**Pipe inspection crawler: product brief**

**Who and why**
- Drain contractors survey larger sewers from a van. They need a tethered wheeled crawler that carries a moving camera and a lamp and shows every joint.
- We are a specialist maker and sell through dealers. Dealers must be able to change tyres, shaft seals and outside leads themselves.
- 120 a year. This is a premium tool: reliability comes before price, but cost still counts.

**Pipe and handling**
- Round pipes of 500 to 900 mm bore.
- Camera height set at the surface, without tools, to within a tenth of the bore from the pipe's centre. The picture stays level.
- Goes into the pipe from a 1,000 mm chamber: at most 700 mm long, tether plug included.
- At most 25 kg without tether.
- At least 60 mm of ground clearance.

**Driving**
- At least 20 m/min.
- 100 N of continuous pull for the tether.

**Seeing**
- Follows a joint round the wall any number of times without turning back. One turn takes at most 12 s.
- Looks back at least 120 degrees from straight ahead.
- Lights a 900 mm pipe well enough to show cracks.

**Must work with**
- Our console and reel: 300 m of 10 mm tether with six 0.75 mm² cores and an earth.
- 150 V DC, 200 W at the crawler, one data pair and one video pair.
- A separate steel recovery line.

**Loads and environment**
- Hauled back by the recovery line when stuck: 2,000 N.
- Lowered and lifted on a rope: 450 N at the lifting point, snatches included. The camera's height setting must not slip.
- Sewage, grit and grease. IP68, down to 10 m of water.

# The design

## What a round pipe asks

The tyres stand on the wall, not on a floor. With tyre centres 300 mm apart, the centre of a 500 mm pipe lies 184 mm above the tyres' lowest point, and that of a 900 mm pipe 421 mm above it. To stay within a tenth of the bore, the camera has to reach from 234 mm or lower to 331 mm or higher.

A pull of 100 N at a tyre radius of 108 mm takes 100 × 0.108 / 2 = 5.4 N m a side. The other heavy cases are the 2,000 N haul and the 450 N lift.

| Choice | Taken | Rejected, and why |
|---|---|---|
| Steering | Left and right sides driven separately | Steered wheels add sealed pivots, and a pipe asks only for small corrections |
| Motors | One a side, geared to both axles | One a wheel: two in line need 2 × (115 + 24) = 278 mm, and the bay is 260 mm long at its full width |
| Gear train | Seven 50 mm gears a side | Five 75 mm gears are 77.5 mm over the teeth, in a body 76 mm high |
| Camera height | Hand-set parallelogram | A powered lift adds a motor and a wet shaft; a single arm would tip the camera by 70 degrees over its range |
| Camera roll | Endless, with slip ring | A wound cable has to turn back |

## Stance

- **Tyres:** 216 mm across. The axle bosses are the lowest part of the body, at 108 − 40 = 68 mm. A 160 mm tyre would leave 40 mm.
- **Track:** spacers put the tyres 150 mm from the centre line. With the lift up, the centre of gravity is about (16 kg × 115 + 4 kg × 350) / 20 = 162 mm high, so the crawler tips sideways at about 43 degrees. Tyres close to the body, 100 mm out, would give 32.
- **Axles:** the outer bearing sits in the boss's nose, inside the spacer, 64 mm from the tyre's middle. In the body wall it would be about 100 mm away.

## Two motors and fourteen spur gears

Each 32 mm gearmotor lies lengthwise, because at 115 mm it is longer than the body is wide. A 2:1 bevel pair turns the drive into the spur train. One milled carrier holds both pinions' bearings and the cross pin, so it sets both bevel meshes.

- **Speed:** 8,000 / (111 × 2) = 36 rpm, or 24 m/min.
- **Torque:** 0.075 × 111 × 0.65 × 2 × 0.9 = 9.7 N m a side, rated at 8 and limited to 12.
- **Teeth:** 12 N m at 25 mm radius is 480 N. Root stress is 480 / (8 × 1.25 × 0.39) = 123 MPa, light for case-hardened steel.

In a 500 mm pipe the tyres wedge. They press on the wall with about 145 N a side and run on their shoulders, at a radius of 93 mm. At a friction of 0.8 a side skids at 0.8 × 145 × 0.093 = 10.8 N m, inside the 12 N m limit. At 23 kg it would take 12.4 N m, and the motor would stall first.

## Setting the camera to the centre

Two arms and two links, 190 mm between pivots, carry the camera and lamp between cheeks. From 20 to 90 degrees the camera's axis rises from 232 to 357 mm.

A knob on each link pushes a 5 mm tip into one of seven holes, 50 mm from the pivot. At worst, with the crawler level and the lift lowest, a 450 N pull acts 166 mm ahead of the arms' lower pivots: 75 N m, or 750 N a tip and 39 MPa in shear, or up to twice that if play leaves it to one tip. Friction alone could slip with grease, so it only carries the lift while the knobs are out: 4 faces × 1,040 N × 0.03 m × 0.10 = 12.5 N m, against about 4 kg × 9.81 × 0.179 = 7.0 N m of weight.

## A camera that never unwinds

A twelve-way slip ring sits behind the roll spindle, which is hollow and lets its leads through. Tilt runs on two trunnions in a fork. The head's corner swings 38 mm from its axis and the fork's floor is 39 mm away, so it can look back to its stop.

| Axis | Needs (estimate) | Has | Speed |
|---|---|---|---|
| Roll | 0.35 N m, mostly seal drag | 0.65 N m | 35°/s |
| Tilt | about 0.1 N m: four seals, each with about a ninth of a roll seal's drag | 0.5 N m | 40°/s |

Both use the same 16 mm gearmotor.

## Keeping sewage out

Every wet shaft has a labyrinth, then two pressure seals back to back: one holds gas in, the other water out. They are rated 5 bar, and 10 m of water is 1 bar. Body and camera are filled with dry gas, and pressure sensors warn of a leak. Cover O-rings of 2 mm cord lie in 1.55 mm grooves, a squeeze of 22%.

## Tether, leads and boards

The power cores have 600 × 0.0175 / 0.75 = 14 ohm. At 200 W the current is 1.6 A and 128 V arrives, inside the converter's 66 to 160 V. It feeds 36 V to the drive board. In the tether plug, the earth contact meets 1.5 mm before the others.

The camera and lamp leads each have a plug at one end and a gland at the other, and hang in loops, so the lift can move. An inner plug and a loop let the lid rise 90 mm before it is parted.

The recovery line has its own shackle and bracket. The pull acts 28 mm above the plate's lower edge, which puts about 1.5 kN on each upper M6 screw, or 75 MPa; even the softest A2 screws yield only at 210.

## Pieces and processes

At 120 a year, moulds and dies would be spread over few parts. Milling, turning and laser cutting need none.

| Pieces | Material | Process, and what it asks |
|---|---|---|
| Hull, lid, hood, side covers | 6061 aluminium | Milled from block or plate, anodised; inside corners take a cutter's radius |
| Bosses, spacers, barrel, roll housing | 6061 aluminium | Turned; in bosses and roll housing, bearing seat and spigot are cut in one chucking |
| Axles, spindle, trunnions | 420 stainless | Turned, seal tracks hardened and ground |
| Spur gears | 16MnCr5 | Hobbed, case-hardened, bores ground |
| Camera gears | Brass, 303 stainless | Turned and hobbed |
| Rim halves | Acetal | Turned; steel sleeves take the screws' preload |
| Arms, links, base plates | 304 stainless | Laser-cut, holes finished in a jig, powder coated |
| Cheeks | 6061 aluminium | Laser-cut, powder coated |
| Lifting hoop | 301 spring stainless | Bent from 7.94 mm (5/16 inch) rod |
| Fork, head, lamp housing | 6061 aluminium | Milled |
| Gear guard | PA12 | Printed from powder; shelf and cable clips in one piece |

Bought: gearmotors, bevel gears, bearings, seals, tyres, slip ring, zoom module, converter, contact inserts, lead connectors, shackle and warning label.

## Going together and coming apart

The drive unit is built on the bench and dowelled into the hull, and the converter, fuse and brake resistor are screwed to the hull's floor. Gears and axles go in from the sides, then covers and bosses, then the gear guard and drive board from above. The roll drive, fork and head form one cartridge that slides into the barrel. Lift, camera, lamp and wheels follow.

A wheel comes off whole with four screws. One more frees the spacer, and four release the boss with its seals. The tilt seals sit in holders that jacking threads draw out; refitting them takes a tapered sleeve and a press.

## Check against the brief

| Target | Verdict |
|---|---|
| 120 a year, premium | No moulds or dies; not costed, which has to be done before release. Reliability isn't shown: seals, gears and slip ring need an endurance run |
| Camera within a tenth of the bore | Met as drawn: 48 mm high at 500 (9.6%), 64 mm low at 900 (7%). Tyres 1.4 mm oversize at the shoulder would use up the margin at 500, so their tolerance has to be agreed with the supplier |
| Level picture, set without tools | Met: parallelogram and two knobs |
| 700 mm long | Met: 629 mm, lift lowest and head tilted |
| 25 kg | Estimated 20 kg, perhaps 2 to 3 more; to be weighed |
| 60 mm clearance | Met: 68 mm |
| 20 m/min | Met: 24, and 21 in a 500 mm pipe, where the tyres run on their shoulders |
| 100 N pull | Drive met: 2 × 8 / 0.108 = 148 N. Grip to be tested: it needs a friction of 0.34 at 500 mm and 0.48 at 900 |
| Endless turning, 12 s a turn | Met: 10.3 s |
| Look back 120 degrees | Met: 135 |
| Light at 900 mm | To be tested |
| Console and tether | Met on voltage and cores. Power missed at full load: the converter gives 36 × 6 = 216 W, and may draw only 200, so the drive board has to limit both motors together. That limit and video over 300 m to be tested |
| 2,000 N haul | Screws hold by calculation and the shackle is rated 2.5 kN; the bracket's bending is to be worked out, then proof-tested |
| 450 N lift | To be proof-tested at both ends of the lift, where the tips must hold the height |
| IP68, 10 m | To be tested |
| Dealer service | Met for tyres. Axle seals and the camera lead can be changed, but that opens the body, so it must be refilled with gas and leak tested. The lamp lead means opening the lamp; camera seals need the sleeve and press. A kit with both, a gas filler and a leak tester goes out with each dealer's first crawler |

Still open:
- The acetal pivot bushes should bear at least 360 N at the hoop for long periods. That covers the weight, but 450 N only as a snatch. It puts about 8 MPa on each arm's lower bush, and creep under such pressure has to be tested.
- There is no holding brake. Gearing and shorted motors resist rolling on a slope, but the crawler may creep. The buyer has yet to name the steepest sewer; if it creeps there, the drives need a brake.
- A supplier for the small tilt seal is still to be confirmed.
## Pinched fingers and sewer gas

- At the lowest setting, 20 degrees, arm and link stay 25 mm apart, hoop legs included, and the camera's clamp stays 26 mm above the lid. ISO 13854 gives 25 mm as the least for a finger. At 15 degrees, with straight bars 24 mm wide, the gaps would close to 10 and 11 mm. So the edges that face each other are cut back, by up to 7 mm on the arm and 6 mm on the link, and the hoop's legs end flush with their blocks. Under the 450 N pull the link then carries about 100 MPa at its knob, or up to twice that if one tip takes it all, which is close to where 304 yields; the proof test has to show that it stays straight. The price is height: in a 500 mm pipe the camera is only 2 mm inside its limit.
- A whole hand fits into the raised lift. It needs 100 mm, for which a 500 mm pipe leaves no room, so a label on the lid warns hands out of the lift while it moves. Two places can still trap a finger, and only the label guards against them: below about 40 degrees the arms pass over the rims of the base plates, 1.6 mm away, and at the lowest setting the camera's rear cap comes within 15 mm of the lamp lead's plug on the hood. A label isn't enough for these: the rims need a guard, and the plug a place that leaves 25 mm free.
- Nothing here makes the crawler fit for explosive atmospheres, and sewers can hold methane. That need is missed: before release, explosion protection for body, camera, lamp and connectors has to be worked out and certified; it may cost weight and price.

The model that follows has no explosion protection yet.

design.py (build123d, millimetres) builds the pieces and their assembly, and ends with product, the parts list, where each made piece names the folder of its shop programs. Its other words: bodies: what moves as one, the first standing still; joins: how the copies of a body hold; joints: a tree, each at 0 in the pose drawn; stops: copies that meet at the end of a range; loops: pins that close a linkage; couples: gears, screws, belts and cables; rolls: how it runs on the floor; cables: drawn only; order: each copy with the way it comes from, and how far; show: about six seconds of the product at work; along: threaded on before the wire is fixed; yearly: how many are made in a year; spec: the ratings, loads, sizes and flows of such a product; drives: what moves each axis; tools: tool points with their payload. Part 1 of 4:

FILE: design.py
"""Tethered four-wheel pipe inspection crawler with a hand-set lift, a roll-and-tilt camera and a lamp."""

from math import acos, atan2, cos, degrees, hypot, pi, radians, sin, sqrt, tan

from build123d import *


# ---- Running gear. x runs to the right along the axles, y forward; the hull's origin is the middle of the rear axle.
TYRE_R, TYRE_X, WHEELBASE = 108, 150, 300
TYRE_SECTION = [(46.5, 22), (50, 32), (58, 40.5), (69, 43), (81, 40.5), (92, 33.5), (100, 24), (105, 12), (106.8, 0)]  # radius, half width
TYRE_RING, RIB_H, RIB_W, CROSS_RIBS = (66, 42.8), 1.2, 1.8, 15
RIM_D, RIM_HALF, RIM_WEB, RIM_PCD, RIM_SPIGOT, RIM_FLUTE, TYRE_BORE = 84, 22, 6, 48, 30, 14, 76  # the tyre is stretched onto the rim
RIM_SLEEVE_D, RIM_SLEEVE_HEAD, TIE_FLANGE = 10, 2, 11.8
SPACER_D, SPACER_X, SPACER_STEP = 70, 70.5, 79
SPACER_SEAT, SPACER_END, WELL_D = 111, 146, 23
AXLE_D, JOURNAL_D, TRACK_D, LEAD_IN, AXLE_KEY_X, WHEEL_KEY_X = 15, 20, 19.96, 2, 48, 128
INNER_BEARING_X, AXLE_STEP, OUTER_BEARING_X, AXLE_SEAL_X, SEAL_END = 30, 57, 80, 94, 108.5
BOSS_D, BOSS_L, BOSS_SEAT, BOSS_FLUTES = 80, 16, 7, 16
BOSS_FACE_D, BOSS_RELIEF = 74, 0.8  # the rim stands back from the lid
BOSS_SPIGOT, BOSS_NOSE = 48, 52  # the nose carries the outer bearing inside the spacer

# ---- Gear train
MODULE, TEETH, GEAR_PITCH, GEAR_X, GEAR_W = 1.25, 40, 50, 40, 8
GEAR_YS = [k * GEAR_PITCH for k in range(7)]
DRIVE_Y, IDLER_YS, IDLER_BORE, PIN_D, PIN_END = 100, (50, 150, 200, 250), 12, 8, 52
DRIVE_HUB_D, BUSH_D, BUSH_SEAT, DRIVE_KEY_X, KEY_DEEP = 17, 10, 9.5, 29, 3
GEAR_HOLES, IDLER_HOLE_D, IDLER_HOLE_PCD, AXLE_HOLE_D, AXLE_HOLE_PCD = 6, 10, 28, 7, 32  # lightening holes
BEVEL_MODULE, BEVEL_PINION, BEVEL_WHEEL, BEVEL_FACE, BEVEL_OUTSIDE = 1.5, 18, 36, 10, 53.5
BEVEL_FRONT, BEVEL_BACK, PINION_TOE, PINION_BACK, BEVEL_SCREW, STUB_KEY_AT = 4.5, 20, 19, 36, 32, 27.3  # from the cones' apex
STUB_D, PINION_HUB_D, SMALL_KEY, SMALL_KEY_DEEP, SMALL_KEYWAY = 10, 18, 3, 1.8, 1.4  # DIN 6885 key 3 x 3
PINION_SEAT_D, PINION_HOUSING_D, PINION_BEARING_W, PINION_SPAN = 15, 28, 7, 16  # two 6902 bearings
PINION_BEARINGS = (PINION_BACK, PINION_BACK + PINION_SPAN)
CARRIER_Y, CARRIER_LIP, CARRIER_TOP, CARRIER_WEB, CARRIER_FOOT, WEB_TOP, NOTCH_Y, NOTCH_Z = 84, 1.5, 18, 7, 5, 10, 120, -10
CARRIER_BACK, CARRIER_FRONT = DRIVE_Y + PINION_BACK - CARRIER_LIP, DRIVE_Y + PINION_BEARINGS[1] + PINION_BEARING_W
MOTOR_X, MOTOR_D, MOTOR_L, MOTOR_PCD, MOTOR_PILOT, MOTOR_PLATE_T = 17, 32, 115, 26, 16, 5
MOTOR_Y = CARRIER_FRONT + MOTOR_PLATE_T
SHAFT_D, SHAFT_L, SHAFT_KEY_AT, SHAFT_KEY_L, SHAFT_BARE = 8, 24, 13, 20, 2.5  # from the gearmotor's face
PINION_SEAT_FIT = PINION_SEAT_D + 0.012  # m5
SLOT_L, SLOT_FLOOR, MOTOR_KEY_H = 21, 3, 5
CARRIER_SCREWS = [(x, y) for x in (-13, 13) for y in (90, 110)]
CARRIER_DOWELS = [(-15, 99), (15, 124)]
PLATE_SCREWS, PLATE_DOWELS = [(-27, -20), (0, 13), (27, -20)], [(-30, 14), (30, 14)]
GUARD_Y0, GUARD_TOP, GUARD_WALL, GUARD_PLAY, GUARD_SCREWS = 70.5, 30, 2, 0.3, [(0, 88), (0, 114)]
GUARD_Y1 = CARRIER_BACK + GUARD_WALL
SHELF_Y, SHELF_Z, INNER_SOCKET, SUPPLY_X, SIGNAL_X, CLIP_YS = 62, 8, (20, 10), -6, -23, (80, 108)

# ---- Hull, covers, lid and hood
HULL_X, HULL_Z, TAIL_Y, TAIL_X, TAIL_TAPER, COVER_T = 49, 38, -50, 45, 9, 5
BODY_X = HULL_X + COVER_T
HULL_SIDE = [(TAIL_Y, -8), (TAIL_Y, 24), (-8, 34.7, 10), (-5, HULL_Z), (336, HULL_Z), (342, 32), (342, -16), (320, -HULL_Z), (-20, -HULL_Z)]
BAY_X, BAY_Y0, BAY_Y1, BAY_R, FLOOR_Z, NOSE_X, NOSE_Y = 34, 22, 282, 10, -26, 17, 324
HOLLOW_Y, HOLLOW_W, HOLLOW_L, HOLLOW_Z, TROUGH_W, TROUGH_L, TROUGH_Z = 217, 66, 98, -34, 13.5, 32, -28.5  # under the motors and the bevel wheels
CASE_X, CASE_R, WAIST_R, WINDOW_D = 39, 27.25, 9, 54  # the gear case in each side
GROOVE_W, GROOVE_H, GROOVE_OFF, CORD = 2.6, 1.55, 2.8, 2  # O-ring grooves
SIDE_SCREWS = [(y, z) for y in range(-GEAR_PITCH // 2, WHEELBASE + GEAR_PITCH, GEAR_PITCH) for z in (-25, 25)]
BOSS_SCREWS = [(y, z) for y, z in SIDE_SCREWS if abs(y) < GEAR_PITCH]
COVER_SCREWS = [(y, z) for y, z in SIDE_SCREWS if GEAR_PITCH < y < WHEELBASE - GEAR_PITCH]
LID_Y0, LID_Y1, LID_H, HUMP_H, HUMP_X, HUMP_SIDE, HUMP_Y, RAMP_Y = -5, 335, 14, 31, 30, 16, 42, 72
LID_ROOM, LID_SEAT, HUMP_SEAT, HUMP_RECESS, SOCKET_Z, WELL_Y = 9, 8.5, 22.5, 27, 16, 28
RECESS_W, RECESS_L, RECESS_Y, SHOULDER_X, SHOULDER_Y, SHOULDER_H = 46, 21, 22.5, 17, 11, 21
HUMP_SCREWS = [(-HUMP_X, 6), (HUMP_X, 6)]
LID_SCREWS = [(s * x, y) for x, y in ((43, 64), (43, 114), (43, 264), (30, 314)) for s in (-1, 1)]
HOOD_Y, HOOD_W, HOOD_L, HOOD_H, HOOD_SEAT, HOOD_RIB, HOOD_EDGE, HOOD_ROOM = 189, 96, 78, 26, 8.5, 1.5, 2, (68, 62, 22)
HOOD_SCREWS = [(x, y) for x in (-43, 43) for y in (-25, 25)]
HOOD_FLUTES, HOOD_FLUTE_X, HOOD_FLUTE_L, HOOD_FLUTE_DEEP = (4, 8, 12), 13, 42, 1
GLAND_X, GLAND_Z, LEAD_SOCKET_L, CAMERA_PLUG_L, LAMP_PLUG_L = -22, 12, 14, 62, 38
GLAND_RUN_OUT = 1  # the threads run on through the round corner of the hood's room
EDGE_BREAK, BLUNT = 0.3, 55
LABEL, LABEL_T, LABEL_AT = (50, 24), 0.5, (10, 108)
VALVE, VALVE_Z, VALVE_SEAT_D, VENT_Z = (-32, -18), 30, 18, 16
TOW_W, TOW_T, TOW_Z0, TOW_Z1, LUG_W, LUG_R, TOW_PIN = 90, 8, -6, 16, 9, 7, (-64, 22)
TOW_SCREWS, LUG_SCREWS = [(-37, 2), (37, 2)], [(-17, 8), (17, 8)]
SHACKLE_L, SHACKLE_GAP, SHACKLE_BAR, SHACKLE_DROP, EYE_DROP = 42, 13, 4.8, 28, 80
ROPE_D, THIMBLE_R, THIMBLE_WALL, FERRULE_AT, FERRULE_L = 4, 9, 0.9, 28, 24  # 7 x 19 rope, A4: its eye breaks at 7.5 kN, 3.7 times the recovery pull
SOCKET_L, COLLAR_L, NUT_Z0, NUT_Z1, BOOT_Z, BOOT_L = 33, 4, 19.5, 47, 61, 65  # along the tether, from the lid
NUT_D, NUT_GROOVES, FLATS_Z = 29, [23.5 + 5 * k for k in range(5)], 2
SOCKET_THREAD, SOCKET_RELIEF, INSERT_L, POT_END, PLUG_END, SLEEVE_THREAD, SLEEVE_NOSE, SLEEVE_BORE = 12, 2.6, 15, 52, 57, 58, 16, 12
NOSE_Z, KEY_Z, KEY_D, NUT_THREAD, SOCKET_THROAT, POT_D = 8, 16.5, 3, 26.5, 12.5, 13
CONTACT_PCD, CUP_D, CUP_L, TAIL_D, TAIL_L, CLIP_AT, CLIP_W = 7, 1.7, 3.5, 2, 10, 8.5, 3  # 1.6 or more between a contact and any other metal
SKIRT_D, SKIRT_END, JACKET_END, SEAL_NOSE, POT_PORTS = 16, 20, 43, 53, [(30, 2.5, 8.97), (45.5, 2, 9.5)]  # fill hole and vent: place, size, shell's radius
INSERT_SEAT, INSERT_BACK = NOSE_Z - 1 - INSERT_L, NOSE_Z + INSERT_L
EARTH, LID_EARTH, FUSE, FUSE_H, BRICK_Y, BRICK_H, BRAKE, BRAKE_H = (-12, 27.2), (-18, 45), (-2, 27.2), 11, 51, 12.7, (0, 308), 5
BRICK_SCREWS, BRICK_PIN = [(x, y) for x in (-23.6, 23.6) for y in (-13.1, 13.1)], (25.4, 7.6)  # quarter-brick mounting
BOARD_T, BOARD_Y, BOARD_Z, BOARD_W, BOARD_L = 1.6, 208, 24, 62, 140
BOARD_HOLES = [(-MOTOR_X, -64), (MOTOR_X, -64), (0, 65)]
DRIVE_PLUGS = {"supply": (SUPPLY_X, -53), "tether": (26, -53), "camera": (-26, -8), "lamp": (-26, 6), "left motor": (-8, 53), "right motor": (8, 53),
               "left encoder": (-26, 54), "right encoder": (26, 54), "brake": (26, 22)}

# ---- Lift. Places are (y, z); those on the cheek count from the arm's upper pivot.
PLATE_T, PLATE_GAP, LINK_L, LINK_W = 4.76, 1.6, 190, 24
LINK_X = BODY_X + PLATE_T + PLATE_GAP
LIFT_ANGLE, LIFT_LOW, LIFT_HIGH = 35, 20, 90
ARM_FOOT, LINK_STEP = (86, 180), (79, -14)
LINK_FOOT = (ARM_FOOT[0] + LINK_STEP[0], ARM_FOOT[1] + LINK_STEP[1])
RISE = (LINK_L * cos(radians(LIFT_ANGLE)), LINK_L * sin(radians(LIFT_ANGLE)))
ARM_HEAD = (ARM_FOOT[0] + RISE[0], ARM_FOOT[1] + RISE[1])
PIVOT_D, PIVOT_L, PIVOT_HEAD, PIVOT_FLATS, PIVOT_BUSH_D, ROD_D = 8, 6.8, 11, 6, 10, 7.938
PIVOT_PLAY = 0.3  # between a bush and its pivot's head: more than friction washer, bush and pivot stray together
BASE_KNOB_D, CLAMP_KNOB_D, CLAMP_KNOB_L, CLAMP_KNOB_NECK, INDEX_R, QUADRANT_R = 22, 18, 16.5, 1.5, 50, 62
INDEX_D, INDEX_DEEP, INDEX_ANGLES = 5, 3, [LIFT_LOW, *range(LIFT_ANGLE, LIFT_HIGH - 10, 10), LIFT_HIGH]
CLAMP_R, SLOT_W, BOLT_D, BOLT_FLATS, BOLT_HEAD = 30, 8.4, 8, 6.4, 3
DISCS, DISC_D, DISC_T, DISC_H, THRUST_T = 5, 20, 1, 1.2, 1.6
CLAMP_LINK = 2 * PLATE_GAP + PLATE_T  # from the bolt's head, over the base plate between its two friction washers, to the link
CLAMP_GRIP = CLAMP_LINK + PLATE_T + DISCS * DISC_H
BASE_KNOB, BASE_SCREW, BASE_BOTTOM = (46, 153), (200, 152.5), 141
HOOP_R, HOOP_D, HOOP_LEG, HOOP_AT, HOOP_DROP, HOOP_BELOW, HOOP_PITCH = 75, 7.938, 29.5, 149, -4, 10, 11
BLOCK_T, BLOCK_W, BLOCK_H = 15.5, 14, 20
# Cut from the edges that close on each other: 25 stays open for a finger at the lowest setting, disc springs, pivots and hoop blocks included.
ARM_RELIEF = [(20, -13), (50, -5), (130, -5), (180, -8), (205, -8), (205, -13)]
LINK_RELIEF = [(-13, 10), (42, 10), (70, 6), (140, 6), (170, 13), (-13, 13)]
ROD_TIES, HOOP_TIE = (-14, 11), 26  # along the two cross rods, and in degrees from the top of the hoop
TOP_ROD, SADDLE_SCREWS, LAMP_AT, LAMP_SCREWS = (-16, 38), [(18, -7), (34, -7)], (56, 35), [(9, 8), (9, 24)]
CAMERA_AT, SADDLE_Y, SADDLE_W, SADDLE_R, SADDLE_EAR, STRAP_EAR, CLAMP_SCREW_X = (-14, -13), 26, 28, 45.5, 13, 9, 49.8

# ---- Camera. Lengths count forward from its rear face
BARREL_D, BARREL_BORE, BARREL_L, BARREL_WALL, BARREL_THIN, CAP_T, CAP_PCD, CAP_BOSS = 82, 70, 128, 3, (20, 98), 6, 76, 8
BULKHEAD, ROLL_BEARING, SPINDLE_D, SPINDLE_END, SPINDLE_HOLLOW, ROLL_GEAR_AT, ROLL_KEY_AT = 80, 84, 25, 65, (14, 75), 68, 74
ROLL_HOUSING_D, ROLL_BEARING_W, ROLL_SPAN = 42, 9, 23  # two 6905 bearings: the crawler's weight on the nose puts 1.5 kN on one, a third of its static rating
ROLL_SHOULDER = ROLL_BEARING + ROLL_SPAN + ROLL_BEARING_W
ROLL_SEAL, ROLL_SEAL_D, ROLL_SEAL_W, SNOUT_D, SNOUT_L = ROLL_SHOULDER + 2, 40, 7, 50, 6
TUBE_END, NOSE_STEP, NOSE_RING, NOSE_SCREW_AT, NOSE_SCREWS, WALL_R, WALL_OUTSIDE, WALL_GAP = 124, 113, 106, 118.5, (45, 135, 225, 315), 23, 31, 20
DOWEL_R, DOWEL_ANGLES, ROLL_HUB_R, HOME_R, HOME_ANGLE, HOME_AT = 27, (120, 240), 17, 20.2, 135, 70.7
DOWEL_FIT, DOWEL_SLOT_L = 3.02, 4
FINE_MODULE, PINION_TEETH, ROLL_TEETH, IDLER_TEETH, TILT_TEETH = 0.8, 18, 46, 36, 40
ROLL_MOTOR_R = FINE_MODULE * (PINION_TEETH + ROLL_TEETH) / 2
MOUNT_T, MOUNT_FRONT, POST_R, POST_L, SMALL_MOTOR_PCD, SLIP_PCD = 2.28, 64, 27, 25, 11, 18.5
MOUNT_AT, SMALL_FLAT, PINION_BORE, PINION_Z = MOUNT_FRONT - MOUNT_T, 1, 3.04, (7, 11.5, 16.5)
ROLL_TRACK_D, WIRE_WAY, CAP_FLOOR, FORK_DISC, ROTOR_D, CAMERA_VALVE = 30, 8, 6, 8, 5, (-26.5, 0)
FORK_AT, FLANGE_D, FLANGE_T, FLANGE_PCD, FORK_SPIGOT = BARREL_L + SNOUT_L + 1, 48, 4, 40, 20
FORK_X, FORK_GAP, FORK_R, FORK_BASE, FORK_CASE, TILT_MOTOR_Y, TILT_MOTOR_X = 45.5, 24.5, 23, 35, 39, 22, 27.5
TILT_IDLER_Y = TILT_MOTOR_Y + FINE_MODULE * (PINION_TEETH + IDLER_TEETH) / 2
TILT_Y = TILT_IDLER_Y + FINE_MODULE * (IDLER_TEETH + TILT_TEETH) / 2
TILT_SEAL_X, TILT_SEAL_D, TILT_SEAL_W, TILT_BEARING_X, TILT_GEAR_X, TILT_GEAR_W = 25.5, 16, 4, 34, 39.5, 4
TRUNNION_D, TRUNNION_BORE, TRUNNION_FLAT, SHANK_D, TILT_CLIPS = 10, 4.5, 3.8, 8, (FORK_CASE, TILT_GEAR_X + TILT_GEAR_W)
HOLDER_D, HOLDER_FLANGE, HOLDER_SEAT, HOLDER_PCD, HOLDER_RING, HOLDER_HEADS = 22, 34, 35, 27.4, 28, 2.2
RIB_RADII, RIB_X, RIB_PLAY = (8.5, 10.5), 22.5, 0.5  # the labyrinth in each cheek of the head
TILT_LIMIT, STOP_R, STOP_D, STOP_GROOVE, STOP_DEEP = 135, 12.5, 2.5, 2.8, 2
FORK_PLUGS = [(46, 8.5), (46, -8.5)]
FORK_SCREWS = [(TILT_Y + 20.25, 0), (7, 0)] + [(y, s * z) for y, z in ((18, 16), (52, 20.25), (TILT_Y + 5, 19.6)) for s in (-1, 1)]
GASKET_T, GASKET_SET, SHEET_T = 1, 0.8, 1.9
HEAD_X, HEAD_R, HEAD_FACE, HEAD_ROOM, BEZEL_T, GLASS_D, GLASS_T = 24, 33, 24, (34, 36), 8, 15, 2
HEAD_EDGE, FINE_GROOVE_H, BEZEL_EDGE, BEZEL_SEAT = 1.5, 1.15, 2, 5
BEZEL_SCREWS = [(x, z) for x in (-20.5, 20.5) for z in (-18.5, 18.5)]
CAMERA_PLUGS = {"lead": (-10, 0), "slip ring": (-7, -24), "roll motor": (20.5, -14.5), "roll home": (-5, 27)}
RING_SCREWS, ZOOM_SCREWS, RING_PADS, RING_RELIEF = [(0, -15.1), (0, 15.1)], [(-9, 0), (9, 0)], (-14.2, 0), 2.3
LED_PCD, LED_WELL, LED_GLASS = 29, 8, 10

# ---- Lamp. Places are (x, z) from the middle of its lower rear edge.
LAMP_H, LAMP_L, LAMP_SHOULDER, LAMP_TOP_X, PANE_T = 46, 30, 34, 40, 3
CHAMBER_X, CHAMBER_Z, CHAMBER_D, CHAMBER_DEEP, PANE_RING_R = 33, 20, 30, 10, 17.25
CROSS_WAY = (19.75, 4.5)  # height and depth of the wire way between the chambers
LAMP_VENTS = [(28, 26, 11), (13, 26, 8)]  # z, width, height
PANE_SCREWS = [(s * x, z) for x, z in ((49.5, 4.5), (49.5, 33.5), (17.5, 4.5), (34, 41.5)) for s in (-1, 1)]
LED_SCREWS = [(-10.5, 0), (10.5, 0)]

PITCH = {2: 0.4, 2.5: 0.45, 3: 0.5, 4: 0.7, 5: 0.8, 6: 1, 8: 1.25}
UP, DOWN, RIGHT, LEFT, FORE, AFT = (0, 0, 1), (0, 0, -1), (1, 0, 0), (-1, 0, 0), (0, 1, 0), (0, -1, 0)
SIDES = (-1, 1)
FEATURES = []  # the turned profile and the holes of the piece being built, as its drawing lists them


# ================================================================ Features

def circle_of(count, diameter, start=0):
    return [(diameter / 2 * cos(a), diameter / 2 * sin(a)) for a in (radians(start + 360 * k / count) for k in range(count))]


def polar(centre, radius, angle):
    return centre[0] + radius * cos(radians(angle)), centre[1] + radius * sin(radians(angle))


def half_section(points):
    return Face(Wire.make_polygon([(r, 0, z) for r, z in points]))


def turned(*corners):
    """Revolves a half section about z. A corner is (radius, z) or (radius, z, chamfer)."""
    points = []
    for before, corner, after in zip(corners[-1:] + corners[:-1], corners, corners[1:] + corners[:1]):
        here = Vector(*corner[:2])
        cut = [here + (Vector(*other[:2]) - here).normalized() * corner[2] for other in (before, after)] if len(corner) > 2 else [here]
        points += [(p.X, p.Y) for p in cut]
    FEATURES.append({"kind": "profile", "points": points})
    revolve(half_section(points), Axis.Z)


def hole(places, way, d, depth, kind="drill", through=False, sink=0, pitch=None):
    """Holes along way: "drill", "flat" (flat bottom), "ream", "bore", "tap" or "sink" (the mouth only). sink is the mouth of a 90 degree countersink."""
    r, point, pitch = d / 2, tan(radians(20)), pitch or PITCH.get(d)
    wall = [(sink / 2, 0), (r, sink / 2 - r)] if sink else [(r, 0)]
    if through or kind in ("flat", "bore", "sink"):
        core, end = d, [(r, depth), (0, depth)]
    elif kind == "drill":
        core, end = d, [(r, depth), (0, depth + r * point)]
    else:
        core, more = (round(d - pitch, 1), 2 * pitch) if kind == "tap" else (d - 0.2, 0.8)
        end = [(r, depth), (core / 2, depth), (core / 2, depth + more), (0, depth + more + core / 2 * point)]
    cutter = Solid.revolve(half_section([(0, 0), *wall, *end]), 360, Axis.Z)
    add([cutter.moved(Plane(p, z_dir=way).location) for p in places], mode=Mode.SUBTRACT)
    FEATURES.append({"kind": kind, "places": list(places), "way": way, "d": d, "depth": depth, "through": through, "sink": sink, "pitch": pitch})


def break_edges(part, edges):
    """Chamfers those of the edges that stand out, square or nearly so."""
    rims, square = [(face, set(face.edges())) for face in part.faces()], []
    for edge in dict.fromkeys(edges):
        faces = [face for face, rim in rims if edge in rim]
        u, v = faces[0].normal_at(edge @ 0.5), faces[-1].normal_at(edge @ 0.5)
        if u.get_angle(v) > BLUNT and not part.is_inside(edge @ 0.5 + (u - v) * 0.05):
            square.append((edge, *faces))
    FEATURES.append({"kind": "break", "edges": square})
    chamfer([edge for edge, a, b in square], EDGE_BREAK)


def tooth_gap(module, teeth, backlash, middle=0.0):
    """The outline of one gap of a 20 degree involute gear, as (x, y) about the angle middle."""
    pitch_r = module * teeth / 2
    base, root = pitch_r * cos(radians(20)), pitch_r - 1.25 * module
    involute = lambda r: tan(a := acos(min(base / r, 1))) - a
    half = lambda r: (pi * module + backlash * 2) / 4 / pitch_r + involute(r) - involute(pitch_r)
    low = root + 0.35 * module
    flank = [(root, half(low) - 0.3 * module / root), *((r, half(r)) for r in (low, pitch_r + 0.1 * module, pitch_r + 1.2 * module))]
    return [(r * cos(middle + s * a), r * sin(middle + s * a)) for s, side in ((-1, flank), (1, flank[::-1])) for r, a in side]


def gap_wire(p):
    lines = [Edge.make_line(p[a], p[b]) for a, b in ((0, 1), (3, 4), (6, 7), (7, 0))]
    return Wire([lines[0], Edge.make_three_point_arc(*p[1:4]), lines[1], Edge.make_three_point_arc(*p[4:7]), *lines[2:]])


def spur_teeth(module, teeth, z0, z1):
    """Cuts the gaps of a spur gear, with a tooth on +x."""
    gaps = [Face(gap_wire([(x, y, z0) for x, y in tooth_gap(module, teeth, 0.06 * module, (2 * k + 1) * pi / teeth)])) for k in range(teeth)]
    extrude(gaps, z1 - z0, dir=UP, mode=Mode.SUBTRACT)
    FEATURES.append({"kind": "teeth", "module": module, "teeth": teeth, "from": z0, "to": z1, "backlash": 0.06 * module})


def keyseat(radius, z, length, width=5):
    """DIN 6885 seat for a square key, on +x of a shaft."""
    with BuildSketch(Plane.YZ.offset(radius - KEY_DEEP * width / 5)) as seat:
        with Locations((0, z)):
            SlotOverall(length, width, rotation=90)
    extrude(seat.sketch, 4, mode=Mode.SUBTRACT)


def keyway(radius, z0, z1, width=5, deep=2.3):
    """DIN 6885 keyway on +x of a hub."""
    with Locations((0, 0, z0)):
        Box(radius + deep, width, z1 - z0, align=(Align.MIN, Align.CENTER, Align.MIN), mode=Mode.SUBTRACT)
    FEATURES.append({"kind": "keyway", "w": width, "to": radius + deep, "from": z0, "end": z1})


def outline(corners, plane=Plane.XY):
    """A polygon whose corners are (u, v) or (u, v, radius)."""
    with BuildSketch(plane) as shape:
        Polygon(*[c[:2] for c in corners], align=None)
        for u, v, *radius in corners:
            if any(radius):
                fillet(shape.vertices().sort_by_distance((u, v, 0))[0], radius[0])
    return shape.sketch


def stop_slot(centre, radius, start, end, width, pin):
    """An arc slot whose ends stop a pin of that diameter at the angles start and end."""
    short = degrees(((width - pin) / 2 - 0.05) / radius)
    with BuildSketch() as slot:
        with BuildLine(mode=Mode.PRIVATE):
            track = CenterArc(centre, radius, start + short, end - start - 2 * short)
        SlotArc(track, width)
    return slot.sketch


def band(path, width):
    """The strip of that width along a closed path on the XY plane."""
    return Face(path.offset_2d(width / 2), [path.offset_2d(-width / 2)])


def rounded_path(width, length, radius, y=0):
    with BuildSketch() as shape:
        with Locations((0, y)):
            RectangleRounded(width, length, radius)
    return shape.sketch.face().outer_wire()


def gear_case_path(grow=0):
    """The scalloped edge of a side's gear case, grown outward: u forward, v up."""
    r, waist = CASE_R + grow, WAIST_R - grow
    height = sqrt((CASE_R + WAIST_R) ** 2 - (GEAR_PITCH / 2) ** 2)
    du, dv = (r * k / (CASE_R + WAIST_R) for k in (GEAR_PITCH / 2, height))
    arcs = [[(du, dv), (-r, 0), (du, -dv)], [(WHEELBASE - du, dv), (WHEELBASE + r, 0), (WHEELBASE - du, -dv)]]
    for s in SIDES:
        arcs += [[(y - du, s * dv), (y, s * r), (y + du, s * dv)] for y in GEAR_YS[1:-1]]
        arcs += [[(y + du, s * dv), (y + GEAR_PITCH / 2, s * (height - waist)), (y + GEAR_PITCH - du, s * dv)] for y in GEAR_YS[:-1]]
    return Wire([Edge.make_three_point_arc(*a) for a in arcs])


def bay_path(grow=0):
    """The edge of the hull's bay, which runs on between the front bearings."""
    half = [(BAY_X + grow, BAY_Y0 - grow, BAY_R + grow), (BAY_X + grow, BAY_Y1 + grow, BAY_R + grow), (NOSE_X + grow, BAY_Y1 + grow, 6.5 - grow),
            (NOSE_X + grow, NOSE_Y + grow, BAY_R + grow)]
    return outline(half + [(-x, y, r) for x, y, r in half[::-1]]).face().outer_wire()


def hood_path(grow=0):
    return rounded_path(HOOD_ROOM[0] + 2 * grow, HOOD_ROOM[1] + 2 * grow, 6 + grow)


def head_path(grow=0):
    return rounded_path(HEAD_ROOM[0] + 2 * grow, HEAD_ROOM[1] + 2 * grow, 7 + grow)


def side_plane(side, x, y=0, z=0):
    """Looks outward from the left (-1) or right (1) side; its own x points forward."""
    return Plane((side * x, y, z), FORE, (side, 0, 0))


def front_plane(y):
    """Looks rearward at y: its own x and y are the piece's x and z."""
    return Plane((0, y, 0), RIGHT, AFT)


# ================================================================ Body

def make_hull():
    with BuildPart() as hull:
        extrude(outline(HULL_SIDE, Plane.YZ), HULL_X, both=True)
        extrude(Pos(0, 0, FLOOR_Z) * Face(bay_path()), 2 * HULL_Z, dir=UP, mode=Mode.SUBTRACT)
        extrude(Pos(0, 0, HOLLOW_Z) * Face(rounded_path(HOLLOW_W, HOLLOW_L, BAY_R, HOLLOW_Y)), HULL_Z, dir=UP, mode=Mode.SUBTRACT)
        extrude(Pos(0, 0, HULL_Z) * band(bay_path(GROOVE_OFF), GROOVE_W), GROOVE_H, dir=DOWN, mode=Mode.SUBTRACT)
        for s in SIDES:
            inward, face = (-s, 0, 0), side_plane(s, HULL_X)
            extrude(Pos(s * (BAY_X - TROUGH_W / 2), DRIVE_Y, TROUGH_Z) * Face(rounded_path(TROUGH_W, TROUGH_L, 6.5)), HULL_Z, dir=UP, mode=Mode.SUBTRACT)
            extrude(outline([(s * TAIL_X, TAIL_Y), (s * HULL_X, TAIL_Y), (s * HULL_X, TAIL_Y + TAIL_TAPER)]), HULL_Z, both=True, mode=Mode.SUBTRACT)
            extrude(face * Face(gear_case_path()), HULL_X - CASE_X, dir=inward, mode=Mode.SUBTRACT)
            groove = Face(gear_case_path(GROOVE_OFF + GROOVE_W / 2), [gear_case_path(GROOVE_OFF - GROOVE_W / 2)])
            extrude(face * groove, GROOVE_H, dir=inward, mode=Mode.SUBTRACT)
            seats = [(s * CASE_X, y, 0) for y in (0, WHEELBASE)]
            hole(seats, inward, 32, CASE_X - INNER_BEARING_X, "bore", sink=33)  # 6002 bearing, H7
            hole(seats[:1], inward, 27, CASE_X, "flat", through=True)  # right across, for lightness
            hole(seats[1:], inward, 27, CASE_X - INNER_BEARING_X + 4, "flat")
            hole([(s * CASE_X, DRIVE_Y, 0)], inward, WINDOW_D, CASE_X - BAY_X, "flat", through=True)
            hole([(s * CASE_X, y, 0) for y in IDLER_YS], inward, PIN_D - 0.03, CASE_X - BAY_X, "ream", through=True, sink=8.6)
            hole([(s * HULL_X, y, z) for y, z in SIDE_SCREWS], inward, 4, 9.5, "tap")
        lid_screws = HUMP_SCREWS + LID_SCREWS + [(x, HOOD_Y + y) for x, y in HOOD_SCREWS]
        hole([(x, y, HULL_Z) for x, y in lid_screws], DOWN, 4, 9, "tap")
        hole([(x, y, FLOOR_Z) for x, y in CARRIER_SCREWS], DOWN, 4, 8.2, "tap")
        hole([(x, y, FLOOR_Z) for x, y in CARRIER_DOWELS], DOWN, 3.98, 5, "ream", sink=4.6)
        floor_screws = [(x, BRICK_Y + y) for x, y in BRICK_SCREWS] + [(x, BOARD_Y + y) for x, y in BOARD_HOLES[2:]] + [EARTH, FUSE, BRAKE]
        hole([(x, y, FLOOR_Z) for x, y in floor_screws], DOWN, 3, 8.2, "tap")
        hole([(*VALVE, HULL_Z)], DOWN, VALVE_SEAT_D, HULL_Z - VALVE_Z, "flat")  # room for an 11 mm socket spanner
        hole([(*VALVE, VALVE_Z)], DOWN, 8, 10, "tap", pitch=1)  # M8 x 1 fill valve
        hole([(*VALVE, VALVE_Z)], DOWN, 3, VALVE_Z - VENT_Z + 2)
        hole([(-CASE_X, VALVE[1], VENT_Z)], RIGHT, 3, CASE_X + VALVE[0])
        hole([(x, TAIL_Y, z) for x, z in TOW_SCREWS + LUG_SCREWS], FORE, 6, 14, "tap")
        flanks = [edge for end in (0, -1) for edge in hull.faces().group_by(Axis.X)[end].sort_by(SortBy.AREA)[-1].outer_wire().edges()]
        deck = hull.edges().filter_by_position(Axis.Y, TAIL_Y, LID_Y0).filter_by_position(Axis.Z, HULL_SIDE[1][1] - 0.1, HULL_Z)
        tail = deck.filter_by_position(Axis.Y, TAIL_Y, TAIL_Y + TAIL_TAPER)
        valve_rim = deck.filter_by_position(Axis.Z, VALVE_Z + 0.1, HULL_Z)
        break_edges(hull.part, [*flanks, *tail, *valve_rim])
    return hull.part


def make_side_cover():
    with BuildPart() as cover:
        with BuildSketch():
            with Locations((WHEELBASE / 2, 0)):
                SlotCenterToCenter(WHEELBASE, BOSS_D)
                Rectangle(2 * WHEELBASE, 2 * HULL_Z - 0.4, mode=Mode.INTERSECT)
        extrude(amount=COVER_T)
        hole([(y, 0, 0) for y in (0, WHEELBASE)], UP, BOSS_SPIGOT, COVER_T, "bore", through=True)
        hole([(y, 0, COVER_T) for y in (0, WHEELBASE)], DOWN, BOSS_SPIGOT, 1, "sink", sink=BOSS_SPIGOT + 1)  # leads the boss's O-ring in
        hole([(y, 0, 0) for y in GEAR_YS[1:-1]], UP, PIN_D + 0.04, PIN_END - HULL_X + 0.4, "bore", sink=8.6)
        hole([(y, z, COVER_T) for y, z in COVER_SCREWS], DOWN, 4.5, COVER_T, through=True, sink=9)
        hole([(y, z, COVER_T) for y, z in SIDE_SCREWS if (y, z) not in COVER_SCREWS], DOWN, 4.5, COVER_T, through=True)
    return cover.part


def make_axle_boss():
    spigot, land, seal, end = BOSS_SPIGOT / 2 - 0.02, OUTER_BEARING_X - BODY_X - 1, SEAL_END - BODY_X, SPACER_SEAT - BODY_X - 1
    groove, seat, nose, lip = BOSS_SPIGOT / 2 - FINE_GROOVE_H, land + 13.3, BOSS_NOSE / 2, JOURNAL_D / 2 + 0.5
    with BuildPart() as boss:
        turned((21.2, -4.9, 0.5), (spigot, -4.9, 0.4), (spigot, -3.4), (groove, -3.4), (groove, -1.4), (spigot, -1.4), (spigot, 0),
               (BOSS_FACE_D / 2, 0), (BOSS_FACE_D / 2, BOSS_RELIEF), (BOSS_D / 2, BOSS_RELIEF, 0.5), (BOSS_D / 2, BOSS_L, 3),
               (nose, BOSS_L), (nose, seat + 4, 1), (19, seat + 4), (19, end, 1), (lip, end),
               (lip, seal), (15, seal), (15, seat + 1.5), (15.5, seat), (21, seat), (21, land), (21.2, land - 1))  # 6004 bearing H7, two 20 x 30 x 7 seals with a DIN 3760 lead-in
        with BuildSketch(Plane.XY.offset(BOSS_SEAT)):
            with PolarLocations(hypot(*BOSS_SCREWS[0]) + 5, BOSS_FLUTES):
                SlotCenterToCenter(10, 8.5)
        extrude(amount=BOSS_L, mode=Mode.SUBTRACT)
        hole([(y, z, 0) for y, z in BOSS_SCREWS], UP, 4.5, BOSS_SEAT, through=True)
    return boss.part


def make_lid():
    with BuildPart() as lid:
        side = [(LID_Y0, 0), (LID_Y1, 0), (LID_Y1, LID_H - 6), (LID_Y1 - 6, LID_H), (RAMP_Y, LID_H, 12), (HUMP_Y, HUMP_H, 12), (LID_Y0, HUMP_H)]
        extrude(outline(side, Plane.YZ), BODY_X, both=True)
        for s in SIDES:
            slope = [(s * HUMP_X, HUMP_H), (s * BODY_X, HUMP_SIDE), (s * BODY_X, HUMP_H)]
            extrude(outline(slope, front_plane(LID_Y0)), RAMP_Y - LID_Y0, dir=FORE, mode=Mode.SUBTRACT)
            extrude(outline([(s * BODY_X, LID_Y1), (s * (BODY_X - 12), LID_Y1), (s * BODY_X, LID_Y1 - 12)]), HUMP_H, dir=UP, mode=Mode.SUBTRACT)
            shoulder = [(LID_Y0, SHOULDER_H), (SHOULDER_Y, HUMP_H), (LID_Y0, HUMP_H)]
            extrude(outline(shoulder, Plane.YZ.offset(s * SHOULDER_X)), BODY_X, dir=(s, 0, 0), mode=Mode.SUBTRACT)
            with Locations((s * 42, LID_Y0 - 13)):
                Cylinder(21, 2 * HUMP_H, mode=Mode.SUBTRACT)
        extrude(Pos(0, 0, HUMP_RECESS) * Face(rounded_path(RECESS_W, RECESS_L, 5, RECESS_Y)), HUMP_H, dir=UP, mode=Mode.SUBTRACT)
        extrude(Face(bay_path()), LID_ROOM, dir=UP, mode=Mode.SUBTRACT)
        extrude(Face(rounded_path(HOOD_ROOM[0] - 8, HOOD_ROOM[1], 8, HOOD_Y)), LID_H, dir=UP, mode=Mode.SUBTRACT)
        hole([(0, WELL_Y, 0)], UP, 12, SOCKET_Z + 7, "flat")
        hole([(*LID_EARTH, LID_ROOM)], UP, 3, 7, "tap")
        hole([(0, LID_Y0, SOCKET_Z)], FORE, 18.5, WELL_Y - LID_Y0)
        hole([(0, LID_Y0, SOCKET_Z)], FORE, 20, 15, "tap", pitch=1.5)  # M20 x 1.5 tether socket
        hole([(0, LID_Y0, SOCKET_Z)], FORE, 20.7, SOCKET_RELIEF, "flat", sink=21.3)
        hole([(x, y, HUMP_H) for x, y in HUMP_SCREWS], DOWN, 16, HUMP_H - HUMP_SEAT, "flat")
        for top, screws in ((HUMP_H, LID_SCREWS[:2]), (LID_H, LID_SCREWS[2:])):
            hole([(x, y, top) for x, y in screws], DOWN, 8, top - LID_SEAT, "flat", sink=8 + 2 * EDGE_BREAK if top == LID_H else 0)
        hole([(x, y, 0) for x, y in HUMP_SCREWS], UP, 4.5, HUMP_SEAT, through=True)
        hole([(x, y, 0) for x, y in LID_SCREWS + [(x, HOOD_Y + y) for x, y in HOOD_SCREWS]], UP, 4.5, LID_H, through=True)
        for s in SIDES:
            hole([(s * BODY_X, BASE_KNOB[0], BASE_KNOB[1] - TYRE_R - HULL_Z)], (-s, 0, 0), 6, 12.5, "tap")
            hole([(s * BODY_X, BASE_SCREW[0], BASE_SCREW[1] - TYRE_R - HULL_Z)], (-s, 0, 0), 5, 13, "tap")
        flanks = [edge for end in (0, -1) for edge in lid.faces().sort_by(Axis.X)[end].outer_wire().edges()]
        underside = lid.faces().sort_by(Axis.Z)[0].outer_wire().edges()
        nose = lid.edges().filter_by_position(Axis.Y, NOSE_Y + 1, LID_Y1)
        hump = lid.edges().filter_by_position(Axis.Y, LID_Y0 - 1, HUMP_Y).filter_by_position(Axis.Z, HUMP_SIDE + 1, HUMP_H + 1)
        outside = hump.filter_by(lambda edge: not edge.is_closed and (abs((edge @ 0.5).X) > SHOULDER_X - 1 or (edge @ 0.5).Z > HUMP_RECESS))
        break_edges(lid.part, [*flanks, *underside, *nose, *outside])
    return lid.part


def make_hood():
    with BuildPart() as hood:
        extrude(Face(rounded_path(HOOD_W, HOOD_L, 5)), HOOD_H, dir=UP)
        chamfer(hood.faces().sort_by(Axis.Z)[-1].edges(), HOOD_EDGE)
        with BuildSketch(Plane.XY.offset(HOOD_H)):
            with GridLocations(0, 9, 1, 7):
                SlotOverall(68, 4)
        extrude(amount=-HOOD_RIB, mode=Mode.SUBTRACT)
        with BuildSketch(front_plane(-HOOD_L / 2)):
            with Locations(*[(HOOD_FLUTE_X, z) for z in HOOD_FLUTES]):
                SlotOverall(HOOD_FLUTE_L, 2.6)
        extrude(amount=-HOOD_FLUTE_DEEP, mode=Mode.SUBTRACT)
        with BuildSketch(Plane.XY.offset(HOOD_SEAT)):
            with Locations(*[(x + x / abs(x) * 5, y) for x, y in HOOD_SCREWS]):
                SlotCenterToCenter(10, 9)
        extrude(amount=HOOD_H, mode=Mode.SUBTRACT)
        extrude(Face(hood_path()), HOOD_ROOM[2], dir=UP, mode=Mode.SUBTRACT)
        extrude(band(hood_path(GROOVE_OFF), GROOVE_W), GROOVE_H, dir=UP, mode=Mode.SUBTRACT)
        hole([(x, y, 0) for x, y in HOOD_SCREWS], UP, 4.5, HOOD_SEAT, through=True)
        wall = (HOOD_L - HOOD_ROOM[1]) / 2 + GLAND_RUN_OUT
        hole([(GLAND_X, -HOOD_L / 2, GLAND_Z)], FORE, 16, wall, "tap", through=True, pitch=1.5)
        hole([(GLAND_X, HOOD_L / 2, GLAND_Z)], AFT, 12, wall, "tap", through=True, pitch=1.5)
    return hood.part


def make_tow_bracket():
    (y, z), back = TOW_PIN, TAIL_Y - TOW_T
    with BuildPart() as bracket:
        half = [(TOW_W / 2, TOW_Z0, 4), (TOW_W / 2, TOW_Z1, 4), (LUG_W / 2, TOW_Z1, 4.2), (LUG_W / 2, z + LUG_R, 0)]
        extrude(outline(half + [(-u, v, r) for u, v, r in half[::-1]], front_plane(TAIL_Y)), TOW_T, dir=AFT)
        lug = [(TAIL_Y, TOW_Z0), (back, TOW_Z0), (y - LUG_R, z - 9, 6), (y - LUG_R, z + LUG_R, 6), (TAIL_Y, z + LUG_R)]
        extrude(outline(lug, Plane.YZ), LUG_W / 2, both=True)
        hole([(LUG_W / 2, y, z)], LEFT, 5.4, LUG_W, through=True)  # 5 mm shackle pin
        hole([(x, back, z) for x, z in TOW_SCREWS], FORE, 6.6, TOW_T, through=True)
        hole([(x, back, z) for x, z in LUG_SCREWS], FORE, 6.6, TOW_T, through=True, sink=13.5)
    return bracket.part


def make_socket():
    """The plug meets the key 10 from home, the nut's thread at 6.5, the earth pin at 6 and the other pins at 4.5."""
    floor, throat, cone = NOSE_Z - 1, SOCKET_THROAT / 2, 13.7
    with BuildPart() as socket:
        turned((throat, -SKIRT_END, 0.3), (SKIRT_D / 2, -SKIRT_END, 0.5), (SKIRT_D / 2, -SOCKET_THREAD),  # the skirt holds the earth clip 5 behind the live contacts
               (10, -SOCKET_THREAD, 1), (10, -SOCKET_RELIEF), (8.75, -SOCKET_RELIEF), (8.75, 0), (15.5, 0), (15.5, 3),
               (13, NUT_Z0 - 0.5), (10.8, NUT_Z0 - 0.5), (10.8, NUT_Z0 + 2.5), (12, NUT_Z0 + 2.5), (12, SOCKET_L, 0.9), (9, SOCKET_L, 0.5), (9, floor), (7, floor, 0.3),
               (7, INSERT_SEAT), (throat, INSERT_SEAT))
        with Locations(*[(s * 15.5, 0, FLATS_Z) for s in SIDES]):
            Box(4, 20, 15, align=(Align.CENTER, Align.CENTER, Align.MIN), mode=Mode.SUBTRACT)  # 27 across flats
        keyway(throat, -SKIRT_END, INSERT_SEAT, KEY_D, 0.55)  # clocks the pin insert by its lug
        hole([(0, -cone, KEY_Z)], FORE, KEY_D - 0.02, cone - 8.7, "ream", through=True)
    return socket.part


def make_plug_shell():
    collar = SOCKET_L + COLLAR_L
    with BuildPart() as shell:
        turned((7, NOSE_Z, 0.3), (8.97, NOSE_Z, 0.5), (8.97, 25), (7.85, 25), (7.85, 27), (8.97, 27), (8.97, SOCKET_L), (11, SOCKET_L), (11, collar),
               (9.5, collar), (9.5, NUT_Z1 + 0.5), (8.2, NUT_Z1 + 0.5), (8.2, NUT_Z1 + 2.5), (9, NUT_Z1 + 2.5), (9, PLUG_END, 0.7), (5.5, PLUG_END),
               (5.5, POT_END + 0.4), (POT_D / 2, POT_END), (POT_D / 2, INSERT_BACK), (7, INSERT_BACK))
        for z, d, r in POT_PORTS:
            hole([(0, -r, z)], FORE, d, r - POT_D / 2 + 0.3, through=True)
        with BuildSketch(front_plane(0)):
            with Locations((0, NOSE_Z)):
                SlotOverall(2 * INSERT_L + 1, KEY_D + 0.1, rotation=90)
        extrude(amount=10, mode=Mode.SUBTRACT)  # one slot takes the socket's key and, behind it, the insert's rib
    return shell.part


def make_coupling_nut():
    collar = SOCKET_L + COLLAR_L
    with BuildPart() as nut:
        turned((12.25, NUT_Z0), (NUT_D / 2, NUT_Z0, 0.8), (NUT_D / 2, NUT_Z1, 0.8), (9.6, NUT_Z1), (9.6, collar), (12.2, collar), (12.2, SOCKET_L), (12, SOCKET_L),
               (12, NUT_THREAD), (12.25, NUT_THREAD))
        with Locations(*[(0, 0, z) for z in NUT_GROOVES]):
            Torus(NUT_D / 2 + 0.9, 2, mode=Mode.SUBTRACT)
    return nut.part


def make_plug_sleeve():
    with BuildPart() as sleeve:
        turned((9, NUT_Z1 + 0.5), (13.5, NUT_Z1 + 0.5, 0.5), (13.5, BOOT_Z, 0.5), (10, BOOT_Z), (10, BOOT_Z + SLEEVE_NOSE, 1),
               (SLEEVE_BORE / 2, BOOT_Z + SLEEVE_NOSE), (SLEEVE_BORE / 2, BOOT_Z), (9.2, BOOT_Z), (9.2, SLEEVE_THREAD), (9, SLEEVE_THREAD))
    return sleeve.part


# ================================================================ Drive

def carrier_outline(y):
    half = BAY_X - 0.2
    return outline([(-half, FLOOR_Z, 1.5), (half, FLOOR_Z, 1.5), (half, CARRIER_TOP, 3), (-half, CARRIER_TOP, 3)], front_plane(y))

def make_motor_carrier():
    """One piece holds the cross pin and the bearings of both pinions, and so sets both bevel meshes."""
    foot, web, posts = FLOOR_Z + CARRIER_FOOT, CARRIER_WEB / 2, [(x, BOARD_Y + y, BOARD_Z) for x, y in BOARD_HOLES[:2]]
    with BuildPart() as carrier:
        extrude(carrier_outline(CARRIER_FRONT), CARRIER_FRONT - CARRIER_BACK, dir=AFT)
        tee = [(20, FLOOR_Z, 0), (20, foot, 0), (web, foot, 5.7), (web, WEB_TOP, 0)]
        extrude(outline(tee + [(-x, z, r) for x, z, r in tee[::-1]], front_plane(CARRIER_BACK)), CARRIER_BACK - CARRIER_Y, dir=AFT)
        with Locations((0, NOTCH_Y, NOTCH_Z)):  # room for the pinions' heels
            Box(CARRIER_WEB, CARRIER_BACK - NOTCH_Y, WEB_TOP - NOTCH_Z, align=(Align.CENTER, Align.MIN, Align.MIN), mode=Mode.SUBTRACT)
        with Locations(*posts):
            Cylinder(3.5, BOARD_Z - CARRIER_TOP, align=(Align.CENTER, Align.CENTER, Align.MAX))
        hole([(s * MOTOR_X, CARRIER_FRONT, 0) for s in SIDES], AFT, PINION_HOUSING_D, PINION_SPAN + PINION_BEARING_W + 0.05, "bore", sink=PINION_HOUSING_D + 0.8)  # 6902 bearings, H7
        hole([(s * MOTOR_X, CARRIER_BACK + CARRIER_LIP, 0) for s in SIDES], AFT, 25, CARRIER_LIP, "flat", through=True)
        hole([(x, CARRIER_FRONT, z) for x, z in PLATE_SCREWS], AFT, 4, 12.5, "tap")
        hole([(x, CARRIER_FRONT, z) for x, z in PLATE_DOWELS], AFT, 2.98, 6, "ream", sink=3.6)
        hole([(web, DRIVE_Y, 0)], LEFT, PIN_D + 0.02, CARRIER_WEB, "ream", through=True)
        hole([(0, DRIVE_Y, WEB_TOP)], DOWN, 3, WEB_TOP - PIN_D / 2 + 0.4, "tap", through=True)
        hole([(x, y, FLOOR_Z) for x, y in CARRIER_SCREWS], UP, 4.5, CARRIER_FOOT, through=True)
        hole([(x, y, FLOOR_Z) for x, y in CARRIER_DOWELS], UP, 4.02, CARRIER_FOOT, "ream", through=True, sink=4.6)  # the dowels set the cross pin in the spur train
        hole([(x, y, WEB_TOP) for x, y in GUARD_SCREWS], DOWN, 3, 8.2, "tap")
        hole(posts, DOWN, 3, 6, "tap")
    return carrier.part


def make_motor_plate():
    """Carries both gearmotors, and takes the pinions' thrust from the outer rings of their bearings."""
    axes = [(s * MOTOR_X, CARRIER_FRONT, 0) for s in SIDES]
    with BuildPart() as plate:
        extrude(carrier_outline(MOTOR_Y), MOTOR_PLATE_T, dir=AFT)
        split(bisect_by=Plane.XY.offset(FLOOR_Z + 0.5), keep=Keep.TOP)  # only the carrier stands on the floor
        hole(axes, FORE, 21, 0.5, "flat")  # clears the inner rings
        hole(axes, FORE, MOTOR_PILOT, MOTOR_PLATE_T, "bore", through=True)
        hole([(x, MOTOR_Y, z) for x, y, z in axes], AFT, MOTOR_PILOT, 1, "sink", sink=MOTOR_PILOT + 0.8)
        hole([(x + u, y, v) for x, y, z in axes for u, v in circle_of(4, MOTOR_PCD, 45)], FORE, 3.4, MOTOR_PLATE_T, through=True, sink=7.2)
        hole([(x, CARRIER_FRONT, z) for x, z in PLATE_SCREWS], FORE, 4.5, MOTOR_PLATE_T, through=True)
        hole([(x, CARRIER_FRONT, z) for x, z in PLATE_DOWELS], FORE, 3.02, MOTOR_PLATE_T, "ream", through=True, sink=3.6)
    return plate.part


COUPLING_BORE, COUPLING_FLOOR, COUPLING_MOUTH = SHAFT_D + 0.06, MOTOR_Y - DRIVE_Y - SHAFT_L - 1.5, MOTOR_Y - DRIVE_Y - SHAFT_BARE


def make_pinion_shaft():
    """Its origin is the cones' apex. The pinion seats on its shoulder; the gearmotor's shaft floats in its socket and gives torque alone."""
    stub, seat, bore = STUB_D / 2 - 0.005, PINION_SEAT_FIT / 2, COUPLING_BORE / 2
    rear, front = PINION_BACK + PINION_BEARING_W, PINION_BEARINGS[1]
    with BuildPart() as shaft:
        turned((0, PINION_TOE - 1), (stub, PINION_TOE - 1, 0.4), (stub, PINION_BACK), (seat, PINION_BACK, 0.5), (seat, rear), (8.75, rear, 0.3), (8.75, front, 0.3), (seat, front),
               (seat, COUPLING_MOUTH, 0.5), (bore, COUPLING_MOUTH, 0.4), (bore, COUPLING_FLOOR), (0, COUPLING_FLOOR))
        keyseat(STUB_D / 2, STUB_KEY_AT, 16, SMALL_KEY)
        with BuildSketch(Plane.YZ.offset(SLOT_FLOOR)):
            with Locations((0, COUPLING_MOUTH)):
                SlotOverall(2 * SLOT_L, SMALL_KEY + 0.04, rotation=90)
        extrude(amount=PINION_SEAT_D, mode=Mode.SUBTRACT)  # the key's slot, D10, is milled through the wall; the front bearing's inner ring hoops its open end
    return shaft.part


def make_gear_guard():
    """Shuts the bevel gears and the gear cases off from the electrics, and carries the inner socket and the leads that cross it."""
    wall, half, lip = GUARD_WALL, BAY_X - GUARD_PLAY, CARRIER_TOP + GUARD_PLAY
    foot, roof = FLOOR_Z + GUARD_PLAY, GUARD_TOP - wall
    with BuildPart() as guard:
        section = [(GUARD_Y0, foot), (GUARD_Y0, GUARD_TOP, 5), (GUARD_Y1, GUARD_TOP, 3), (GUARD_Y1, lip),
                   (GUARD_Y1 - wall, lip), (GUARD_Y1 - wall, roof, 1), (GUARD_Y0 + wall, roof, 3), (GUARD_Y0 + wall, foot)]
        extrude(outline(section, Plane.YZ), half, both=True)
        with Locations(*[(x, y, WEB_TOP) for x, y in GUARD_SCREWS]):
            Cylinder(3.4, roof - WEB_TOP, align=(Align.CENTER, Align.CENTER, Align.MIN))
        shelf, edge = INNER_SOCKET[0] / 2 + 5, SHELF_Y - INNER_SOCKET[1] / 2 - 3
        extrude(outline([(edge, SHELF_Z), (GUARD_Y0, SHELF_Z), (GUARD_Y0, SHELF_Z - 9), (edge, SHELF_Z - wall)], Plane.YZ), shelf, both=True)
        with Locations((0, GUARD_Y0, SHELF_Z - wall)):
            Box(2 * (shelf - wall), GUARD_Y0 - edge, 9, align=(Align.CENTER, Align.MAX, Align.MAX), mode=Mode.SUBTRACT)
        with Locations((0, SHELF_Y, SHELF_Z)):
            Box(*[size + GUARD_PLAY for size in INNER_SOCKET], 3 * wall, mode=Mode.SUBTRACT)
        with BuildSketch(*[front_plane(y) for y in CLIP_YS]):
            for x, d in ((SUPPLY_X, 4), (SIGNAL_X, 2.5)):
                with Locations((x, GUARD_TOP + d / 2 + GUARD_PLAY)):
                    Circle(d / 2 + 1.2)
                    Circle(d / 2, mode=Mode.SUBTRACT)
                    Rectangle(0.75 * d, d + 1, align=(Align.CENTER, Align.MIN), mode=Mode.SUBTRACT)
        extrude(amount=2.5, both=True)
        hole([(x, y, GUARD_TOP) for x, y in GUARD_SCREWS], DOWN, 3.4, GUARD_TOP - WEB_TOP, through=True)
    return guard.part


def make_cross_pin():
    with BuildPart() as pin:
        turned((0, -PIN_END), (PIN_D / 2, -PIN_END, 0.6), (PIN_D / 2, PIN_END, 0.6), (0, PIN_END))
    return pin.part


GEAR_R = MODULE * (TEETH + 2) / 2


def make_axle_gear():
    r, hub = AXLE_D / 2 + 0.005, 11.5
    with BuildPart() as gear:
        turned((r, CASE_X, 0.3), (10.45, CASE_X), (10.45, GEAR_X), (GEAR_R, GEAR_X, 0.3), (GEAR_R, GEAR_X + GEAR_W, 0.3), (hub, GEAR_X + GEAR_W, 0.8),
               (hub, AXLE_STEP, 0.5), (r, AXLE_STEP, 0.3))
        keyway(AXLE_D / 2 - 0.2, CASE_X, AXLE_STEP)
        hole([(x, y, GEAR_X) for x, y in circle_of(GEAR_HOLES, AXLE_HOLE_PCD, 30)], UP, AXLE_HOLE_D, GEAR_W, through=True)
        spur_teeth(MODULE, TEETH, GEAR_X, GEAR_X + GEAR_W)
    return gear.part


def make_idler():
    with BuildPart() as gear:
        turned((IDLER_BORE / 2, GEAR_X, 0.4), (GEAR_R, GEAR_X, 0.3), (GEAR_R, GEAR_X + GEAR_W, 0.3), (IDLER_BORE / 2, GEAR_X + GEAR_W, 0.4))
        hole([(x, y, GEAR_X) for x, y in circle_of(GEAR_HOLES, IDLER_HOLE_PCD)], UP, IDLER_HOLE_D, GEAR_W, through=True)
        spur_teeth(MODULE, TEETH, GEAR_X, GEAR_X + GEAR_W)
    return gear.part


def make_idler_bush():
    r, outer = PIN_D / 2 + 0.05, IDLER_BORE / 2 + 0.02  # the bore closes by 0.03 as it is pressed in
    with BuildPart() as bush:
        turned((r, CASE_X + 0.1, 0.3), (8, CASE_X + 0.1), (8, GEAR_X), (outer, GEAR_X), (outer, HULL_X - 0.1, 0.4), (r, HULL_X - 0.1, 0.3))
    return bush.part


DRIVE_HUB_X = CARRIER_WEB / 2 + 1.2


def make_drive_gear():
    r, clip, back, top = DRIVE_HUB_D / 2 - 0.005, MOTOR_X + BEVEL_FRONT, MOTOR_X + BEVEL_BACK, GEAR_X + GEAR_W
    with BuildPart() as gear:
        turned((BUSH_D / 2, DRIVE_HUB_X, 0.3), (r, DRIVE_HUB_X, 0.6), (r, clip - 1.1), (8.1, clip - 1.1), (8.1, clip), (r, clip), (r, back), (13, back), (13, GEAR_X, 0.8),
               (GEAR_R, GEAR_X, 0.3), (GEAR_R, top, 0.3), (BUSH_D / 2, top, 0.3), (BUSH_D / 2, top - BUSH_SEAT), (4.15, top - BUSH_SEAT),
               (4.15, DRIVE_HUB_X + BUSH_SEAT), (BUSH_D / 2, DRIVE_HUB_X + BUSH_SEAT))
        keyseat(DRIVE_HUB_D / 2, DRIVE_KEY_X, 14)
        spur_teeth(MODULE, TEETH, GEAR_X, top)
    return gear.part


def make_drive_bush():
    r, outer = PIN_D / 2 + 0.05, BUSH_D / 2 + 0.02
    with BuildPart() as bush:
        turned((r, -9, 0.2), (outer, -9, 0.3), (outer, 0), (7.5, 0), (7.5, 0.9), (r, 0.9, 0.3))
    return bush.part


def make_axle():
    r, journal, track, end = AXLE_D / 2, JOURNAL_D / 2, TRACK_D / 2, SPACER_END - 0.5
    collar, seat = OUTER_BEARING_X - 4, OUTER_BEARING_X + 12
    with BuildPart() as axle:
        turned((0, INNER_BEARING_X - 3), (r, INNER_BEARING_X - 3, 0.6), (r, INNER_BEARING_X - 1.1), (7.15, INNER_BEARING_X - 1.1), (7.15, INNER_BEARING_X),
               (r, INNER_BEARING_X), (r, AXLE_STEP), (journal - 0.5, AXLE_STEP, 0.3), (journal - 0.5, collar), (12, collar, 0.5), (12, OUTER_BEARING_X), (journal, OUTER_BEARING_X),
               (journal, seat), (track, seat + 1), (track, SPACER_SEAT - LEAD_IN), (8.85, SPACER_SEAT),  # DIN 3760 lead-in from 17.7
               (r - 0.015, SPACER_SEAT), (r - 0.015, end, 0.8), (0, end))
        keyseat(r, AXLE_KEY_X, 14)
        keyseat(r, WHEEL_KEY_X, 28)
        hole([(0, 0, end)], DOWN, 6, 14, "tap")
    return axle.part
